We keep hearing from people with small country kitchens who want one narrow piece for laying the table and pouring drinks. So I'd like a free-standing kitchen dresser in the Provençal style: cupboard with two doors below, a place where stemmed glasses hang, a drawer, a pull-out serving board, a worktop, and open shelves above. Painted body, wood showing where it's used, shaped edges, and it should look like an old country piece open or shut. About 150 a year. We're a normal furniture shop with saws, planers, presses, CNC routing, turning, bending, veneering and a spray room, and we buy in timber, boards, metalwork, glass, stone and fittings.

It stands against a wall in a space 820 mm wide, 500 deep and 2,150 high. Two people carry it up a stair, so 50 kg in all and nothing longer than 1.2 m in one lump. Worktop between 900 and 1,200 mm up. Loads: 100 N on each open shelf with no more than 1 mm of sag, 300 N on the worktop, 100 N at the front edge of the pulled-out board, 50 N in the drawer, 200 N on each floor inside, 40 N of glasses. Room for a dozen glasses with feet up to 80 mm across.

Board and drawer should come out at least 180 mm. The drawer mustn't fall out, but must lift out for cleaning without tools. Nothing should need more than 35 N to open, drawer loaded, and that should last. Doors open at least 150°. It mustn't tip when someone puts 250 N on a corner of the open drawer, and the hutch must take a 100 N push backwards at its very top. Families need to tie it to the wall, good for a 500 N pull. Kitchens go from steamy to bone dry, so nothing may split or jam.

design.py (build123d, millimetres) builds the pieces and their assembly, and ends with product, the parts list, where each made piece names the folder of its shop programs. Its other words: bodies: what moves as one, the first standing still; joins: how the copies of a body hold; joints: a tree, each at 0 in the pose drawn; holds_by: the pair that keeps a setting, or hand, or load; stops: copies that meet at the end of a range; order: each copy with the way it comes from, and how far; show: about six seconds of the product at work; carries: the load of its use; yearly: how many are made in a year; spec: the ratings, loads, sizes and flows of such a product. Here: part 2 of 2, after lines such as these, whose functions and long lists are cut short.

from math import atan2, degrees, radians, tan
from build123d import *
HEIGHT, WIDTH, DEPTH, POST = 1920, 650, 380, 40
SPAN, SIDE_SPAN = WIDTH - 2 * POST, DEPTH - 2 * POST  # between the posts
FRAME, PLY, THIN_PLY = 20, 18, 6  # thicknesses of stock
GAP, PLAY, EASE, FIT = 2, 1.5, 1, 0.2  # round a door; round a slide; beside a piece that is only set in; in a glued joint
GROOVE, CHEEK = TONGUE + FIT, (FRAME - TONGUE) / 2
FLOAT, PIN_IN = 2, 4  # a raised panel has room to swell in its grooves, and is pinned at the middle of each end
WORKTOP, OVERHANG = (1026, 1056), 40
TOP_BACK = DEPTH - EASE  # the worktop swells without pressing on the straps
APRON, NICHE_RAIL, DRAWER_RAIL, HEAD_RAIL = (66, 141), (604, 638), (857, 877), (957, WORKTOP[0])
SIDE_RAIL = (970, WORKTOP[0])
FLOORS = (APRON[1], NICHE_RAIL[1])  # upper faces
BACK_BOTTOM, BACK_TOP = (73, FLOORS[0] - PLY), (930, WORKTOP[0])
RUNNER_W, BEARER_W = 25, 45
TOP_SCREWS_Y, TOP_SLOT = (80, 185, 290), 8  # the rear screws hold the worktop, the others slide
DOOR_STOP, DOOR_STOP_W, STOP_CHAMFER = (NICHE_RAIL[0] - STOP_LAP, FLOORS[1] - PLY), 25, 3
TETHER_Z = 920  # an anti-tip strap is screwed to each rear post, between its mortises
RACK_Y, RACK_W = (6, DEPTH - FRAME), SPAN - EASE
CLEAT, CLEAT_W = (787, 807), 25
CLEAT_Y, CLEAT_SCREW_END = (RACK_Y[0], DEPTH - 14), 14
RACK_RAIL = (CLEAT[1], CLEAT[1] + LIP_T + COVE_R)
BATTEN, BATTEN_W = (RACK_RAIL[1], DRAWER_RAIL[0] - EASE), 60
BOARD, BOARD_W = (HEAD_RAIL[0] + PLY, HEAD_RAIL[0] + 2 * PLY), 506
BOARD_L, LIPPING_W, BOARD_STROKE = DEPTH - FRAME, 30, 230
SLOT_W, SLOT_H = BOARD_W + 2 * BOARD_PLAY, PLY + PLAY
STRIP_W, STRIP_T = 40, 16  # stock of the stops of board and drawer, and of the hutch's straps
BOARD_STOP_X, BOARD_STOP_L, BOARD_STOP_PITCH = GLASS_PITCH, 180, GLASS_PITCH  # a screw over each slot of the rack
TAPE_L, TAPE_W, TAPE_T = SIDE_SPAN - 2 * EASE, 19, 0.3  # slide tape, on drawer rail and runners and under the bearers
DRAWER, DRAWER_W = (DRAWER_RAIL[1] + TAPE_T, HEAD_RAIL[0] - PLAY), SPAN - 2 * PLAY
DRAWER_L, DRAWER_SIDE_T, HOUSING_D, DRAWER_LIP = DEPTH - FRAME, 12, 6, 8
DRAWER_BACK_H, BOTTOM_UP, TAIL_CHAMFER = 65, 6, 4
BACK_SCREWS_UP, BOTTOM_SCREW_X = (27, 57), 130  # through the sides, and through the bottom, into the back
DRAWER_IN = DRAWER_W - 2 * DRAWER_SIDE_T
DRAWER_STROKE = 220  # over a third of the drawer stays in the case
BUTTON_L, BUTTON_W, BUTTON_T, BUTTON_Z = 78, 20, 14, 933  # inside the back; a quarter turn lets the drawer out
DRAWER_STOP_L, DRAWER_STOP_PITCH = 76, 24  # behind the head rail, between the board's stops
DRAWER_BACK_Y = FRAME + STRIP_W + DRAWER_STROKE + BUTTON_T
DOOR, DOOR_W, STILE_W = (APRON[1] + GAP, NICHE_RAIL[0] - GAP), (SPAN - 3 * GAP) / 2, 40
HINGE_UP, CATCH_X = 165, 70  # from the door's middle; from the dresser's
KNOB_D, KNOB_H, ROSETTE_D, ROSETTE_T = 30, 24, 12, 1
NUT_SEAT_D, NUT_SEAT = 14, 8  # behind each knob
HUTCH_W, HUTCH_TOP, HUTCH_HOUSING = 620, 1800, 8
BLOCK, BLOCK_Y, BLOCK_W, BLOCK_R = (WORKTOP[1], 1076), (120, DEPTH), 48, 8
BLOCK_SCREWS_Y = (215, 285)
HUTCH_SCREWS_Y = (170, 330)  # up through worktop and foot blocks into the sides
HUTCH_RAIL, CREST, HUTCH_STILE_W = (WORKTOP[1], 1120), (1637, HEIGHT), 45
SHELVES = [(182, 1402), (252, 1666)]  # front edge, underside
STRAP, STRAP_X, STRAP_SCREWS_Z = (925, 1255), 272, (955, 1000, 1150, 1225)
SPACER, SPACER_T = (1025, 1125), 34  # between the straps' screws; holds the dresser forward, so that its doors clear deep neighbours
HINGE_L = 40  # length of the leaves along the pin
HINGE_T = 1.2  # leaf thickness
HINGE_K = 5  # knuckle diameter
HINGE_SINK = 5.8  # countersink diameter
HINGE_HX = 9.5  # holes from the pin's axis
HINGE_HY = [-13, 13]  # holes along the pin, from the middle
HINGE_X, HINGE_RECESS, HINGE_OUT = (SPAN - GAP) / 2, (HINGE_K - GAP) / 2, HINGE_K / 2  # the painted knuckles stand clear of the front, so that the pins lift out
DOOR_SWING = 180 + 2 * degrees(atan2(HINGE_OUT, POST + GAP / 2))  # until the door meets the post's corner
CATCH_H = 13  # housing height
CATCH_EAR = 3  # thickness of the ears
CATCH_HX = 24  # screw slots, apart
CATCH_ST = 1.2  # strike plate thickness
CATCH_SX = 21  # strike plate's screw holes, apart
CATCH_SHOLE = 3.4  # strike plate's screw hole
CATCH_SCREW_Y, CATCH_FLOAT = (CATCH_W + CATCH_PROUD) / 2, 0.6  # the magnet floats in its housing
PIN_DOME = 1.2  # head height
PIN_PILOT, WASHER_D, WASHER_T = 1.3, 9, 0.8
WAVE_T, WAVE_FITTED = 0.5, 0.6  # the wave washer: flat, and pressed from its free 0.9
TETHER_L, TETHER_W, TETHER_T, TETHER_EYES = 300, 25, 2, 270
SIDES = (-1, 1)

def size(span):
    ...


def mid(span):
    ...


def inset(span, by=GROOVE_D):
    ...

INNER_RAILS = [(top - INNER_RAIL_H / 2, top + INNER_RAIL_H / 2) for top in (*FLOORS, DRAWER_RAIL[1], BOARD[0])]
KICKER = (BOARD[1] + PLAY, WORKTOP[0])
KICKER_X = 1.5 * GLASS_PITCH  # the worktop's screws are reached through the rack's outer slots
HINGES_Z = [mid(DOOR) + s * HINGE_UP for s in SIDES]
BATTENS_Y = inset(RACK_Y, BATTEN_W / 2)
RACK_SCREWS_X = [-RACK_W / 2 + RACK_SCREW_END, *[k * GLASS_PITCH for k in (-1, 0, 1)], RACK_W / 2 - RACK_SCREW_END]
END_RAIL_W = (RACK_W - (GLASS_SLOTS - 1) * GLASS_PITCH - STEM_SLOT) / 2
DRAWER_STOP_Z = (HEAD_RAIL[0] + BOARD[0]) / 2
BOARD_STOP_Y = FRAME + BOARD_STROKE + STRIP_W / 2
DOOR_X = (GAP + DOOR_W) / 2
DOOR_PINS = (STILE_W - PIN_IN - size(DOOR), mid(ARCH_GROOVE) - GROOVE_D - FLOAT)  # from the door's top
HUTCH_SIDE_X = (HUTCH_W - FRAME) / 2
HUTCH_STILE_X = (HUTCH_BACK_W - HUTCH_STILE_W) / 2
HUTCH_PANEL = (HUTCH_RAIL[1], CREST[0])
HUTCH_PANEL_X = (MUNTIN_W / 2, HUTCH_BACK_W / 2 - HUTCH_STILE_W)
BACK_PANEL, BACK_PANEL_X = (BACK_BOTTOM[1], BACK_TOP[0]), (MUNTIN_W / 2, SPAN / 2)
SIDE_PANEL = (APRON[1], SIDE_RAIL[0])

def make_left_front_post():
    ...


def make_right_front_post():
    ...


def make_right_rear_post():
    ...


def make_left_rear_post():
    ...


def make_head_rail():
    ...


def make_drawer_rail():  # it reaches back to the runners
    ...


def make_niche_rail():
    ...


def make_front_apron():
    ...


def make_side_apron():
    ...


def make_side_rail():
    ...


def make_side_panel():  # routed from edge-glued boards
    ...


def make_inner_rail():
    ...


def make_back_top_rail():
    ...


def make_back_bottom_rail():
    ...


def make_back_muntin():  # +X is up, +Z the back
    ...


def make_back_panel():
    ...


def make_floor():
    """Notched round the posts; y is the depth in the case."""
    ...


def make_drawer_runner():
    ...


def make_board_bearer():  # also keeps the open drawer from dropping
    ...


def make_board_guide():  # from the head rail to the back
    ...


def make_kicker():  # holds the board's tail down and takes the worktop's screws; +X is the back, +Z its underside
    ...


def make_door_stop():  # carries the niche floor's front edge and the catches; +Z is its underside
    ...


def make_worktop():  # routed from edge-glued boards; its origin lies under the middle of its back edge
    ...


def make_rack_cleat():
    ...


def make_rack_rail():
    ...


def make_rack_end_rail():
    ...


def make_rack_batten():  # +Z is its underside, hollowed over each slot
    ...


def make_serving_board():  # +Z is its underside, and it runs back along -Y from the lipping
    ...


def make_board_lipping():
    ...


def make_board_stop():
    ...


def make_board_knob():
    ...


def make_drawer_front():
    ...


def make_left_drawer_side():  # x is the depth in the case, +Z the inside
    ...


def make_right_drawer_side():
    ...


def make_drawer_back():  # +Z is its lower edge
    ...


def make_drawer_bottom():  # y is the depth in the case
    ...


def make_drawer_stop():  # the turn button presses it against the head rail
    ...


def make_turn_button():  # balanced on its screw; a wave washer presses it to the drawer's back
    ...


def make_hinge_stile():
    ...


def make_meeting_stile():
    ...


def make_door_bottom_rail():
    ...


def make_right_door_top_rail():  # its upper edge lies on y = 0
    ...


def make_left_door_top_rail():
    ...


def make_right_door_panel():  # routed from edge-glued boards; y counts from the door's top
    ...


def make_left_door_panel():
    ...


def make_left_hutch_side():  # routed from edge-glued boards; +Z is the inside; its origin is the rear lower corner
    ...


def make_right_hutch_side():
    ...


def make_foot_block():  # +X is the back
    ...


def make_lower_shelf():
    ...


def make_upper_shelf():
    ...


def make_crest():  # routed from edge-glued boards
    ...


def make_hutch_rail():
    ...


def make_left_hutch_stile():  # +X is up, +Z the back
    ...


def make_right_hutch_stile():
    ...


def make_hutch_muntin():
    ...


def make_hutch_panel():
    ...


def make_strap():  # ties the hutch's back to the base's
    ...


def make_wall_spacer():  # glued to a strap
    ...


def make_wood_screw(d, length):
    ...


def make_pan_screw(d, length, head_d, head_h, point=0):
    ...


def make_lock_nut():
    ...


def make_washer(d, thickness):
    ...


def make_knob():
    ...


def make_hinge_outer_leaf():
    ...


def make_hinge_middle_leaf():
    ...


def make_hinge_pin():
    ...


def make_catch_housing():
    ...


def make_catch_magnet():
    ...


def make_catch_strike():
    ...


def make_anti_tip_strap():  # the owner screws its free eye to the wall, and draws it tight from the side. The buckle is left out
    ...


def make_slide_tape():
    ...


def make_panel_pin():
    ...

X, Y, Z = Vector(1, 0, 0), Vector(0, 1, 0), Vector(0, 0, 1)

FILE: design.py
def at(x, y, z, along=X, face=Z):
    """A place: the piece's X lies along one direction, and its +Z faces another."""
    return Plane((x, y, z), x_dir=along, z_dir=face).location


def in_front(z, x=0, along=X):
    return at(x, FRAME / 2, z, along, -Y)

def in_back(z, x=0, along=-X):
    return at(x, DEPTH - FRAME / 2, z, along, Y)


def in_side(s, z, x=(WIDTH - FRAME) / 2):
    return at(s * x, DEPTH / 2, z, s * Y, s * X)


def in_groove(s, top, reach):
    """A strip in an inner rail's groove, which reaches so far into the case."""
    return at(s * (SPAN + CHEEK - reach) / 2, DEPTH / 2, top - PLY, Y)


if __name__ == "__main__":
    post_x, stile_x = (WIDTH - POST) / 2, (DOOR_W - STILE_W) / 2
    bottom_z = DRAWER[0] + BOTTOM_UP
    drawer_back_y, drawer_mid = DRAWER_BACK_Y + FRAME / 2, mid(DRAWER) + PLAY / 2
    knobs = [at(s * (DOOR_X - stile_x), 0, mid(DOOR), X, -Y) for s in SIDES] + [at(0, 0, drawer_mid, X, -Y)]
    button = at(0, DRAWER_BACK_Y, BUTTON_Z, Z, -Y)
    hinges = [at(s * HINGE_X + HINGE_K / 2, -HINGE_OUT, z, -Y, -X) for s in SIDES for z in HINGES_Z]
    shut = Pos(0, 0, HINGE_K) * Rot(0, 180, 0)
    catches = [at(s * CATCH_X, FRAME + CATCH_ST, DOOR_STOP[0], -X, -Z) for s in SIDES]
    hinge_head, strike_head = HINGE_T + 3 - HINGE_SINK / 2, 2 - CATCH_SHOLE / 2  # where the screws' heads come to lie
    screw_3x16, screw_5x80 = make_wood_screw(3, 16), make_wood_screw(5, 80)
    screw_4x30, screw_4x40, screw_4x45, screw_4x50, screw_4x55 = (make_wood_screw(4, length) for length in (30, 40, 45, 50, 55))
    screw_m4x45, washer = make_pan_screw(4, 45, 8, 3.1), make_washer(WASHER_D, WASHER_T)
    side_rail, side_apron, side_panel, inner_rail = make_side_rail(), make_side_apron(), make_side_panel(), make_inner_rail()
    assembly = Compound(children=[
        at(-post_x, POST / 2, 0) * make_left_front_post(),  # Left front post-1
        at(post_x, POST / 2, 0) * make_right_front_post(),  # Right front post-1
        at(-post_x, DEPTH - POST / 2, 0, -X) * make_left_rear_post(),  # Left rear post-1
        at(post_x, DEPTH - POST / 2, 0, -X) * make_right_rear_post(),  # Right rear post-1
        *[in_side(s, SIDE_RAIL[0]) * side_rail for s in SIDES],  # Side rail
        *[in_side(s, APRON[0]) * side_apron for s in SIDES],  # Side apron
        *[in_side(s, mid(SIDE_PANEL)) * Rot(0, 0, 90) * side_panel for s in SIDES],  # Side panel
        *[at(s * (WIDTH / 2 - FRAME + PIN_DOME), DEPTH / 2, z, Y, -s * X) * make_panel_pin() for s in SIDES for z in inset(SIDE_PANEL, -PIN_IN)],  # Side panel pin
        *[in_side(s, z, (SPAN + FRAME) / 2) * inner_rail for s in SIDES for z, _ in INNER_RAILS],  # Inner rail
        *[in_groove(s, DRAWER_RAIL[1], RUNNER_W) * make_drawer_runner() for s in SIDES],  # Drawer runner
        *[at(s * ((SPAN - TAPE_W) / 2 - EASE), y, z, Y) * make_slide_tape() for s in SIDES for y, z in ((EASE + TAPE_L / 2, DRAWER_RAIL[1]), (DEPTH / 2, BOARD[0] - PLY - TAPE_T))],  # Slide tape
        *[in_groove(s, BOARD[0], BEARER_W) * make_board_bearer() for s in SIDES],  # Board bearer
        *[at(s * (SPAN + SLOT_W) / 4, DEPTH / 2, BOARD[0], Y) * make_board_guide() for s in SIDES],  # Board guide
        in_front(HEAD_RAIL[0]) * make_head_rail(),  # Head rail-1
        at(0, FRAME, DRAWER_STOP_Z, X, Y) * make_drawer_stop(),  # Drawer stop-1
        *[at(s * DRAWER_STOP_PITCH / 2, FRAME + STRIP_W, DRAWER_STOP_Z, X, Y) * screw_4x55 for s in SIDES],  # Drawer stop screw
        in_front(mid(DRAWER_RAIL)) * make_drawer_rail(),  # Drawer rail-1
        in_front(NICHE_RAIL[0]) * make_niche_rail(),  # Niche rail-1
        in_front(APRON[0]) * make_front_apron(),  # Front apron-1
        in_back(BACK_TOP[0]) * make_back_top_rail(),  # Back top rail-1
        in_back(BACK_BOTTOM[0]) * make_back_bottom_rail(),  # Back bottom rail-1
        in_back(mid(BACK_PANEL), 0, Z) * make_back_muntin(),  # Back muntin-1
        *[in_back(mid(BACK_PANEL), s * mid(BACK_PANEL_X), Z) * Pos(0, 0, -THIN_PLY / 2) * make_back_panel() for s in SIDES],  # Back panel
        *[at(0, 0, top - PLY) * make_floor() for top in FLOORS],  # Floor
        at(0, FRAME + DOOR_STOP_W / 2, DOOR_STOP[1], X, -Z) * make_door_stop(),  # Door stop-1

        *[at(s * KICKER_X, DEPTH / 2, mid(KICKER), Y, -Z) * make_kicker() for s in SIDES],  # Kicker
        at(0, TOP_BACK, WORKTOP[0]) * make_worktop(),  # Worktop-1
        *[at(s * KICKER_X, y, KICKER[0] + EASE, X, -Z) * screw_4x50 for s in SIDES for y in TOP_SCREWS_Y],  # Worktop screw
        *[at(s * SPAN / 2, mid(CLEAT_Y), mid(CLEAT), Y, -s * X) * make_rack_cleat() for s in SIDES],  # Rack cleat
        *[at(s * (SPAN / 2 - CLEAT_W), y, mid(CLEAT), Y, -s * X) * screw_4x45 for s in SIDES for y in inset(CLEAT_Y, CLEAT_SCREW_END)],  # Cleat screw
        *[at(x, mid(RACK_Y), RACK_RAIL[0], Y) * make_rack_rail() for x in RACK_SCREWS_X[1:-1]],  # Rack rail
        *[at(s * (RACK_W - END_RAIL_W) / 2, mid(RACK_Y), RACK_RAIL[0], s * Y) * make_rack_end_rail() for s in SIDES],  # Rack end rail
        *[at(0, y, BATTEN[1], X, -Z) * make_rack_batten() for y in BATTENS_Y],  # Rack batten
        *[at(x, y, RACK_RAIL[0], X, -Z) * screw_4x45 for x in RACK_SCREWS_X for y in BATTENS_Y],  # Rack screw
        at(0, DEPTH, mid(BATTEN), X, Y) * screw_4x40,  # Rack fixing screw-1
        at(0, LIPPING_W, mid(BOARD), X, -Z) * make_serving_board(),  # Serving board-1
        at(0, 0, mid(BOARD)) * make_board_lipping(),  # Board lipping-1

        at(0, 0, mid(BOARD), X, -Y) * make_board_knob(),  # Board knob-1
        *[at(s * BOARD_STOP_X, BOARD_STOP_Y, BOARD[0], X, -Z) * make_board_stop() for s in SIDES],  # Board stop
        *[at(s * BOARD_STOP_X + t * BOARD_STOP_PITCH / 2, BOARD_STOP_Y, BOARD[0] - STRIP_T, X, -Z) * screw_4x30 for s in SIDES for t in SIDES],  # Board screw
        at(0, 0, drawer_mid, X, -Y) * make_drawer_front(),  # Drawer front-1
        at(-DRAWER_IN / 2, 0, DRAWER[0], Y, X) * make_left_drawer_side(),  # Left drawer side-1
        at(DRAWER_IN / 2, 0, DRAWER[0], -Y, -X) * make_right_drawer_side(),  # Right drawer side-1
        at(0, drawer_back_y, bottom_z + THIN_PLY, X, -Z) * make_drawer_back(),  # Drawer back-1
        *[at(s * DRAWER_W / 2, drawer_back_y, DRAWER[0] + up, Y, s * X) * screw_4x30 for s in SIDES for up in BACK_SCREWS_UP],  # Drawer back screw
        at(0, 0, bottom_z) * make_drawer_bottom(),  # Drawer bottom-1
        *[at(s * BOTTOM_SCREW_X, drawer_back_y, bottom_z, X, -Z) * screw_4x30 for s in SIDES],  # Drawer bottom screw
        button * make_turn_button(),  # Turn button-1
        *[button * Pos(0, 0, z) * washer for z in (BUTTON_T, -FRAME - WASHER_T)],  # Button washer
        button * Pos(0, 0, BUTTON_T + WASHER_T) * make_washer(WASHER_D, WAVE_T),  # Button spring-1
        button * Pos(0, 0, BUTTON_T + WASHER_T + WAVE_FITTED) * screw_m4x45,  # Button screw-1
        button * Pos(0, 0, -FRAME - WASHER_T) * Rot(180, 0, 0) * make_lock_nut(),  # Button nut-1
        *[in_front(mid(DOOR), s * (DOOR_X + stile_x), -s * X) * make_hinge_stile() for s in SIDES],  # Hinge stile
        *[in_front(mid(DOOR), s * (DOOR_X - stile_x), s * X) * make_meeting_stile() for s in SIDES],  # Meeting stile
        *[in_front(DOOR[0], s * DOOR_X) * make_door_bottom_rail() for s in SIDES],  # Door bottom rail
        in_front(DOOR[1], -DOOR_X) * make_left_door_top_rail(),  # Left door top rail-1
        in_front(DOOR[1], DOOR_X) * make_right_door_top_rail(),  # Right door top rail-1
        in_front(DOOR[1], -DOOR_X) * make_left_door_panel(),  # Left door panel-1
        in_front(DOOR[1], DOOR_X) * make_right_door_panel(),  # Right door panel-1
        *[at(s * DOOR_X, FRAME, DOOR[1] + y, X, Y) * make_panel_pin() for s in SIDES for y in DOOR_PINS],  # Door panel pin
        *[place * make_knob() for place in knobs],  # Knob
        *[place * Pos(0, 0, KNOB_H) * make_washer(ROSETTE_D, ROSETTE_T) for place in knobs],  # Knob rosette
        *[place * Pos(0, 0, KNOB_H + ROSETTE_T) * screw_m4x45 for place in knobs],  # Knob screw
        *[place * Pos(0, 0, NUT_SEAT - FRAME) * Rot(180, 0, 0) * washer for place in knobs],  # Knob washer
        *[place * Pos(0, 0, NUT_SEAT - FRAME - WASHER_T) * Rot(180, 0, 0) * make_lock_nut() for place in knobs],  # Knob nut
        *[place * make_hinge_outer_leaf() for place in hinges],  # Hinge outer leaf
        *[place * shut * make_hinge_middle_leaf() for place in hinges],  # Hinge middle leaf
        *[place * make_hinge_pin() for place in hinges],  # Hinge pin
        *[place * Pos(-HINGE_HX, y, hinge_head) * screw_3x16 for place in hinges for y in HINGE_HY],  # Outer leaf screw
        *[place * shut * Pos(HINGE_HX, y, hinge_head) * screw_3x16 for place in hinges for y in HINGE_HY],  # Middle leaf screw
        *[place * make_catch_housing() for place in catches],  # Catch housing
        *[place * make_catch_magnet() for place in catches],  # Catch magnet
        *[place * make_catch_strike() for place in catches],  # Strike plate
        *[place * Pos(s * CATCH_HX / 2, CATCH_SCREW_Y, CATCH_EAR) * make_pan_screw(2.9, 16, 5.5, 2.4, 2.3) for place in catches for s in SIDES],  # Catch screw
        *[place * at(s * CATCH_SX / 2, strike_head, CATCH_H / 2, X, Y) * screw_3x16 for place in catches for s in SIDES],  # Strike screw
        at(-HUTCH_SIDE_X, DEPTH, BLOCK[1], Y, X) * make_left_hutch_side(),  # Left hutch side-1
        at(HUTCH_SIDE_X, DEPTH, BLOCK[1], -Y, -X) * make_right_hutch_side(),  # Right hutch side-1
        *[at(s * HUTCH_SIDE_X, mid(BLOCK_Y), BLOCK[0], Y) * make_foot_block() for s in SIDES],  # Foot block
        *[at(s * HUTCH_SIDE_X, y, BLOCK[0], X, -Z) * screw_4x45 for s in SIDES for y in BLOCK_SCREWS_Y],  # Block screw
        *[at(s * HUTCH_SIDE_X, y, WORKTOP[0], X, -Z) * screw_5x80 for s in SIDES for y in HUTCH_SCREWS_Y],  # Hutch screw
        at(0, *SHELVES[0]) * Pos(0, 0, FRAME / 2) * make_lower_shelf(),  # Lower shelf-1
        at(0, *SHELVES[1]) * Pos(0, 0, FRAME / 2) * make_upper_shelf(),  # Upper shelf-1
        in_back(CREST[0]) * make_crest(),  # Crest-1
        in_back(HUTCH_RAIL[0]) * make_hutch_rail(),  # Hutch rail-1
        in_back(mid(HUTCH_PANEL), -HUTCH_STILE_X, Z) * make_left_hutch_stile(),  # Left hutch stile-1
        in_back(mid(HUTCH_PANEL), HUTCH_STILE_X, Z) * make_right_hutch_stile(),  # Right hutch stile-1
        in_back(mid(HUTCH_PANEL), 0, Z) * make_hutch_muntin(),  # Hutch muntin-1
        *[in_back(mid(HUTCH_PANEL), s * mid(HUTCH_PANEL_X), Z) * Pos(0, 0, -THIN_PLY / 2) * make_hutch_panel() for s in SIDES],  # Hutch panel
        *[at(s * STRAP_X, DEPTH + STRIP_T, mid(SPACER), Z, Y) * make_wall_spacer() for s in SIDES],  # Wall spacer
        *[at(s * STRAP_X, DEPTH, mid(STRAP), Z, Y) * make_strap() for s in SIDES],  # Strap
        *[at(s * STRAP_X, DEPTH + STRIP_T, z, X, Y) * screw_4x30 for s in SIDES for z in STRAP_SCREWS_Z],  # Strap screw
        *[at(s * post_x, DEPTH, TETHER_Z - TETHER_EYES / 2, Z, Y) * make_anti_tip_strap() for s in SIDES],  # Anti-tip strap
        *[at(s * post_x, DEPTH + TETHER_T, TETHER_Z, X, Y) * make_pan_screw(5, 35, 10, 3.5, 5) for s in SIDES],  # Anti-tip screw
    ])


def copies(name, *numbers):
    return [f"{name}-{n}" for n in numbers]


def made(finish, material, *names):
    return {name: {"folder": name.lower().replace(" ", "_"), "material": material, "finish": finish} for name in names}


def bought(what, *names, **more):
    return {name: {"bought": what, **more} for name in names}


def glue(piece, *others):
    return [[piece, other, "glue"] for other in others]


def put(way, travel, *names):
    return {"put": list(names), "from": list(way), "travel": travel}


def put_through_niche(height, *names):
    """In through the niche, and up to that height."""
    return {"put": list(names), "path": [[0, 0, NICHE_RAIL[1] + 130 - height], [0, -DEPTH, 0]]}


def group(name, first, *steps):
    return {"group": name, "steps": [{"put": [first]}, *steps]}


CREAM, BROWN, DARK = "#e4dac6 paint", "walnut", "rosewood"
HINGE, CATCH = "loose-pin butt hinge 40 x 30 x 1.2, flat tips, steel, 5 kg a pair", "magnetic catch 32 x 13, strike plate 30 x 12, 3 kg"
HANDS = [(1, "Left", -1), (2, "Right", 1)]  # number of the copy, name, side
joins, bodies, order = [], {"case": []}, []

for n, hand, s in HANDS:  # the side frames, with all that is fixed inside them
    front, rear, inner = f"{hand} front post-1", f"{hand} rear post-1", copies("Inner rail", *range(4 * n - 3, 4 * n + 1))
    rails = [f"Side rail-{n}", f"Side apron-{n}", *inner]
    joins += glue(front, *rails, "Head rail-1", "Drawer rail-1", "Niche rail-1", "Front apron-1")
    joins += glue(rear, *rails, "Back top rail-1", "Back bottom rail-1")
    for carrier, carried in zip(inner, ["Floor-1", "Floor-2", f"Drawer runner-{n}", f"Board bearer-{n}"]):
        joins += glue(carrier, carried)
    joins += glue(f"Board guide-{n}", f"Board bearer-{n}", inner[3]) + glue(f"Kicker-{n}", "Head rail-1", "Back top rail-1")
    joins += glue(f"Back panel-{n}", "Back top rail-1", "Back bottom rail-1")
    joins += glue(f"Slide tape-{2 * n - 1}", "Drawer rail-1", f"Drawer runner-{n}") + glue(f"Slide tape-{2 * n}", f"Board bearer-{n}")
    joins += glue(f"Wall spacer-{n}", f"Strap-{n}")
    order += [group(f"{hand} side", front, put(Y, 30, *rails[:2]), put(Y, SIDE_SPAN + 30, f"Side panel-{n}"),
                    put(-s * X, 20, *copies("Side panel pin", 2 * n - 1, 2 * n)),  # punched flush, before the inner rails cover them
                    *[put(Y, 30, r) for r in inner], put(Y, 30, rear),
                    put(-s * X, 20, f"Drawer runner-{n}", f"Board bearer-{n}", f"Rack cleat-{n}"),
                    put(-s * X, 60, f"Board guide-{n}"), put(-s * X, 50, *copies("Cleat screw", 2 * n - 1, 2 * n)))]

joins += glue("Back muntin-1", "Back top rail-1", "Back bottom rail-1", *copies("Floor", 1, 2)) + glue("Door stop-1", "Niche rail-1", "Floor-2")
joins += glue("Floor-1", "Front apron-1", "Back bottom rail-1") + glue("Floor-2", "Niche rail-1")
order += [
    group("head", "Head rail-1", put(Y, 20, "Drawer stop-1"), put(Y, 70, *copies("Drawer stop screw", 1, 2))),
    group("back", "Back bottom rail-1", put(Z, 20, "Back muntin-1"), put(Z, size(BACK_PANEL) + 30, *copies("Back panel", 1, 2)),
          put(Z, 20, "Back top rail-1"), put(-Y, 20, *copies("Kicker", 1, 2)), put(-Y, 70, "@head")),
    group("niche front", "Niche rail-1", put(Y, 20, "Door stop-1"), *[put(-Z, 20, f"Catch housing-{n}", f"Catch magnet-{n}") for n in (1, 2)],
          put(-Z, 20, *copies("Catch screw", 1, 2, 3, 4))),
    {"put": ["@Left side"]}, put(X, 80, "@back"), put(X, WIDTH, *copies("Floor", 1, 2)), put(X, WIDTH, "@niche front"),
    put(X, 30, "Front apron-1", "Drawer rail-1"), put(X, 80, "@Right side")]

shelves, uprights = ["Lower shelf-1", "Upper shelf-1"], ["Left hutch stile-1", "Hutch muntin-1", "Right hutch stile-1"]
joins += glue("Crest-1", *uprights, *copies("Hutch panel", 1, 2)) + glue("Hutch rail-1", *uprights, *copies("Hutch panel", 1, 2))
joins += glue("Upper shelf-1", "Crest-1") + glue("Lower shelf-1", *uprights)
for n, hand, s in HANDS:
    joins += glue(f"{hand} hutch side-1", *shelves, f"{hand} hutch stile-1", "Hutch rail-1")
order += [group("hutch back", "Hutch rail-1", put(Z, 20, *uprights), put(Z, size(HUTCH_PANEL) + 30, *copies("Hutch panel", 1, 2)), put(Z, 20, "Crest-1")),
          group("hutch", "Left hutch side-1", put(X, 20, *shelves), put(X, 20, "Right hutch side-1"), put(Y, 30, "@hutch back"),
                put(-Z, 30, *copies("Foot block", 1, 2)), put(-Z, 70, *copies("Block screw", 1, 2, 3, 4)),
                put(-Z, 20, "Worktop-1"), put(-Z, 90, *copies("Hutch screw", 1, 2, 3, 4))),
          put(Z, 50, "@hutch"), put_through_niche(KICKER[0], *copies("Worktop screw", *range(1, 7))),
          *[group(f"{hand} strap", f"Strap-{n}", put(Y, 20, f"Wall spacer-{n}")) for n, hand, s in HANDS],
          put(Y, 20, "@Left strap"), put(Y, 20, "@Right strap"), put(Y, 35, *copies("Strap screw", *range(1, 9))),
          put(Y, 10, *copies("Anti-tip strap", 1, 2)), put(Y, 40, *copies("Anti-tip screw", 1, 2))]

bodies["board"] = ["Serving board-1", "Board lipping-1", "Board knob-1", *copies("Board stop", 1, 2), *copies("Board screw", 1, 2, 3, 4)]
joins += glue("Board lipping-1", "Serving board-1", "Board knob-1")
order += [group("board", "Serving board-1", put(-Y, 20, "Board lipping-1"), put(-Y, 20, "Board knob-1")),
          put(-Y, DEPTH, "@board"), put_through_niche(BOARD[0], *copies("Board stop", 1, 2)),
          put_through_niche(BOARD[0], *copies("Board screw", 1, 2, 3, 4))]


def knob_set(n):
    return [f"{name}-{n}" for name in ("Knob", "Knob rosette", "Knob screw", "Knob washer", "Knob nut")]


def fit_knob(n):
    return [put(way, travel, copy) for copy, way, travel in zip(knob_set(n), (-Y, -Y, -Y, Y, Y), (10, 10, 55, 10, 10))]


drawer_sides = ["Left drawer side-1", "Right drawer side-1"]
bodies["drawer"] = ["Drawer front-1", *drawer_sides, "Drawer back-1", "Drawer bottom-1", *copies("Drawer bottom screw", 1, 2),
                    *copies("Drawer back screw", 1, 2, 3, 4), *knob_set(3), *copies("Button washer", 1, 2), "Button spring-1", "Button screw-1", "Button nut-1"]
bodies["turn button"] = ["Turn button-1"]
joins += glue("Drawer front-1", *drawer_sides) + glue("Drawer back-1", *drawer_sides)
order += [group("drawer", "Drawer front-1", *fit_knob(3), put(-X, 20, drawer_sides[0]), put(X, 20, "Drawer back-1"), put(X, 20, drawer_sides[1]),
                put(-X, 35, *copies("Drawer back screw", 1, 2)), put(X, 35, *copies("Drawer back screw", 3, 4)), put(Y, DEPTH, "Drawer bottom-1"),
                put(-Z, 35, *copies("Drawer bottom screw", 1, 2)), put(Z, BUTTON_L, "Turn button-1"), put(-Y, 10, "Button washer-1"),
                put(-Y, 10, "Button spring-1"), put(-Y, 50, "Button screw-1"), put(Y, 15, "Button washer-2"), put(Y, 15, "Button nut-1")),
          *[{"put": copies("Slide tape", n, n + 2), "path": [[0, 0, up], [0, -DEPTH, 0]]} for n, up in ((1, 20), (2, -20))],  # in through the drawer's opening
          put(-Y, DEPTH, "@drawer"),  # with its button turned flat
          group("rack", "Rack rail-2", put(Z, 20, *copies("Rack batten", 1, 2)), put(-Z, 20, *copies("Rack rail", 1, 3), *copies("Rack end rail", 1, 2)),
                put(-Z, 50, *copies("Rack screw", *range(1, 11)))),
          put(-Y, DEPTH, "@rack"), put(Y, 45, "Rack fixing screw-1")]

for n, hand, s in HANDS:  # the doors
    two, four = (2 * n - 1, 2 * n), range(4 * n - 3, 4 * n + 1)
    on_door, on_post = ("Outer", "Middle") if s < 0 else ("Middle", "Outer")  # so that every pin stands head up
    door_leaves, door_screws = copies(f"Hinge {on_door.lower()} leaf", *two), copies(f"{on_door} leaf screw", *four)
    rails, panel = [f"Door bottom rail-{n}", f"{hand} door top rail-1"], f"{hand} door panel-1"
    bodies[f"{hand.lower()} door"] = [f"Hinge stile-{n}", f"Meeting stile-{n}", *rails, panel, *knob_set(n), f"Strike plate-{n}",
                                      *copies("Strike screw", *two), *copies("Door panel pin", *two), *door_leaves, *door_screws,
                                      *(copies("Hinge pin", *two) if s < 0 else [])]
    bodies[f"{hand.lower()} magnet"] = [f"Catch magnet-{n}"]
    joins += glue(f"Hinge stile-{n}", *rails) + glue(f"Meeting stile-{n}", *rails)
    order += [group(f"{hand} door", f"Hinge stile-{n}", put(-s * X, 30, *rails), put(-s * X, DOOR_W, panel), put(-s * X, 30, f"Meeting stile-{n}"),
                    *fit_knob(n), put(Y, 10, f"Strike plate-{n}"), put(Y, 20, *copies("Strike screw", *two), *copies("Door panel pin", *two)),
                    put(s * X, 10, *door_leaves), put(s * X, 20, *door_screws)),
              put(-Y, 30, *copies(f"Hinge {on_post.lower()} leaf", *two)),
              {"put": copies(f"{on_post} leaf screw", *four), "path": [[-s * 20, 0, 0], [0, -40, 0]]},
              {**put(-Y, 50, f"@{hand} door"), "turn": {"at": [s * HINGE_X, -HINGE_OUT, 0], "axis": [0, 0, s], "angle": 90}},
              put(Z, HINGE_L + 10, *copies("Hinge pin", *two))]

product = {
    "name": "Provencal kitchen dresser",
    "yearly": 150,
    "pieces": {
        **made(CREAM, "mahogany", "Left front post", "Right front post", "Left rear post", "Right rear post", "Side rail", "Side apron", "Side panel",
               "Inner rail", "Head rail", "Drawer rail", "Niche rail", "Front apron", "Back top rail", "Back bottom rail", "Back muntin", "Door stop",
               "Rack cleat", "Board lipping", "Drawer front", "Hinge stile", "Meeting stile", "Door bottom rail", "Left door top rail",
               "Right door top rail", "Left door panel", "Right door panel", "Left hutch side", "Right hutch side", "Foot block", "Crest",
               "Hutch rail", "Left hutch stile", "Right hutch stile", "Hutch muntin", "Strap", "Wall spacer", "Board knob"),
        **made(CREAM, "plywood", "Back panel", "Hutch panel"),
        **made(BROWN, "mahogany", "Worktop", "Lower shelf", "Upper shelf", "Board stop", "Drawer back", "Drawer stop", "Turn button",
               "Rack rail", "Rack end rail", "Rack batten"),
        **made(BROWN, "plywood", "Serving board", "Drawer bottom"),
        **made(DARK, "plywood", "Floor"),
        **made("mahogany", "mahogany", "Drawer runner", "Board bearer", "Board guide", "Kicker", "Left drawer side", "Right drawer side"),
        **bought("WOOD 5x80", "Hutch screw"),
        **bought("WOOD 4x55", "Drawer stop screw"),
        **bought("WOOD 4x50", "Worktop screw"),
        **bought("WOOD 4x45", "Cleat screw", "Rack screw", "Block screw"),
        **bought("WOOD 4x40", "Rack fixing screw"),
        **bought("WOOD 4x30", "Board screw", "Strap screw", "Drawer back screw", "Drawer bottom screw"),
        **bought("WOOD 3x16", "Outer leaf screw", "Middle leaf screw", "Strike screw"),
        **bought("TAPPING 2.9x16", "Catch screw"),
        **bought("pan-head wood screw 5 x 35, cross recess", "Anti-tip screw", material="zinc steel", finish="zinc steel", grams=5,
                 threads=[{"male": True, "d": 5, "pitch": -2.2, "from": [0, 0, 0], "to": [0, 0, -35]}]),
        **bought("anti-tip strap, webbing 25 x 300 with steel eyes and buckle, 500 N", "Anti-tip strap", material="nylon", finish="white plastic", grams=15),

        **bought("polyethylene slide tape, self-adhesive, 19 x 0.3", "Slide tape", material="polyethylene", finish="white plastic", grams=1.6),
        **bought("porcelain cabinet knob 30 x 24, bored for M4", "Knob", material="porcelain", finish="white ceramic", grams=25),
        **bought("large washer ISO7093 M4, 12 x 1, nickel-plated", "Knob rosette", material="mild steel", finish="chrome", grams=0.8),
        **bought("ISO7045 M4x45", "Knob screw", finish="chrome"),
        **bought("ISO7045 M4x45", "Button screw"),
        **bought("DIN137 M4", "Button spring"),
        **bought("ISO7089 M4", "Knob washer", "Button washer"),
        **bought("ISO10511 M4", "Knob nut", "Button nut"),
        **bought("brass nail 1.6 x 15, round head 3.2", "Side panel pin", "Door panel pin", material="brass", finish="brass", grams=0.28),
        # The hinges are bought zinc-plated and painted cream in the shop
        **bought(HINGE, "Hinge outer leaf", material="zinc steel", finish=CREAM, grams=7.6),
        **bought(HINGE, "Hinge middle leaf", material="zinc steel", finish=CREAM, grams=6.3),
        **bought(HINGE, "Hinge pin", material="zinc steel", finish=CREAM, grams=1.8),
        **bought(CATCH, "Catch housing", material="abs", finish="white plastic", grams=2.0),
        **bought(CATCH, "Catch magnet", material="ferrite magnet between mild steel poles", finish="zinc steel", grams=5.5),
        **bought(CATCH, "Strike plate", material="mild steel", finish="zinc steel", grams=3.2),
    },
    "bodies": bodies,
    "joins": joins,
    "joints": [  # the magnets hold the doors shut; open doors, board and drawer stay by friction
        {"name": "board", "type": "slide", "on": "case", "moves": "board", "at": [0, 0, mid(BOARD)], "axis": [0, -1, 0], "range": [0, BOARD_STROKE]},
        {"name": "drawer", "type": "slide", "on": "case", "moves": "drawer", "at": [0, 0, mid(DRAWER)], "axis": [0, -1, 0], "range": [0, DRAWER_STROKE]},
        {"name": "turn button", "type": "hinge", "on": "drawer", "moves": "turn button", "at": [0, DRAWER_BACK_Y, BUTTON_Z], "axis": [0, 1, 0],
         "holds_by": ["Drawer back-1", "Turn button-1"]},
        *[{"name": f"{hand.lower()} door", "type": "hinge", "on": "case", "moves": f"{hand.lower()} door", "at": [s * HINGE_X, -HINGE_OUT, mid(DOOR)],
           "axis": [0, 0, s], "range": [0, DOOR_SWING], "holds_by": [f"Catch magnet-{n}", f"Strike plate-{n}"]} for n, hand, s in HANDS],
        *[{"name": f"{hand.lower()} magnet", "type": "slide", "on": "case", "moves": f"{hand.lower()} magnet",
           "at": [s * CATCH_X, FRAME + CATCH_ST, DOOR_STOP[0] - CATCH_H / 2], "axis": [0, 1, 0], "range": [0, CATCH_FLOAT]} for n, hand, s in HANDS],
    ],
    "stops": [
        {"joint": "board", "at": 0, "between": ["Serving board-1", "Back top rail-1"]},
        {"joint": "board", "at": BOARD_STROKE, "between": ["Board stop-1", "Head rail-1"]},
        {"joint": "drawer", "at": 0, "between": ["Left drawer side-1", "Back top rail-1"]},
        {"joint": "drawer", "at": DRAWER_STROKE, "between": ["Turn button-1", "Drawer stop-1"]},
        *[{"joint": f"{hand.lower()} door", "at": 0, "between": [f"{hand} door top rail-1", "Door stop-1"]} for n, hand, s in HANDS],
        *[{"joint": f"{hand.lower()} door", "at": DOOR_SWING, "between": [f"Hinge stile-{n}", f"{hand} front post-1"]} for n, hand, s in HANDS],
    ],
    "order": order,

    "show": [
        {"move": {"left door": 105, "right door": 105}, "seconds": 1.5},
        {"move": {"drawer": DRAWER_STROKE}, "seconds": 1},
        {"move": {"drawer": 0}, "seconds": 1},
        {"move": {"board": BOARD_STROKE}, "seconds": 1},
        {"move": {"board": 0, "left door": 0, "right door": 0}, "seconds": 1.5},
    ],
    "carries": [
        {"on": ["Lower shelf-1"], "newtons": 100}, {"on": ["Upper shelf-1"], "newtons": 100}, {"on": ["Worktop-1"], "newtons": 300},
        {"on": ["Serving board-1"], "newtons": 100}, {"on": ["Drawer bottom-1"], "newtons": 50},
        {"on": ["Floor-2"], "newtons": 200}, {"on": ["Floor-1"], "newtons": 200},
        {"on": copies("Rack rail", 1, 2, 3), "newtons": 40},
    ],
    "spec": {"size": [WIDTH + 2 * OVERHANG, None, HEIGHT],
             "loads": [{"on": "Crest-1", "newtons": 100, "way": [0, 1, 0], "at": [0, DEPTH - FRAME, HUTCH_TOP]},  # a push on the hutch
                       {"on": "Drawer rail-1", "newtons": 250 * DRAWER_L / (DRAWER_L - DRAWER_STROKE), "way": [0, 0, -1],
                        "at": [(DRAWER_W - DRAWER_SIDE_T) / 2, 0, DRAWER_RAIL[1]]}]},  # 250 N on a corner of the open drawer
}
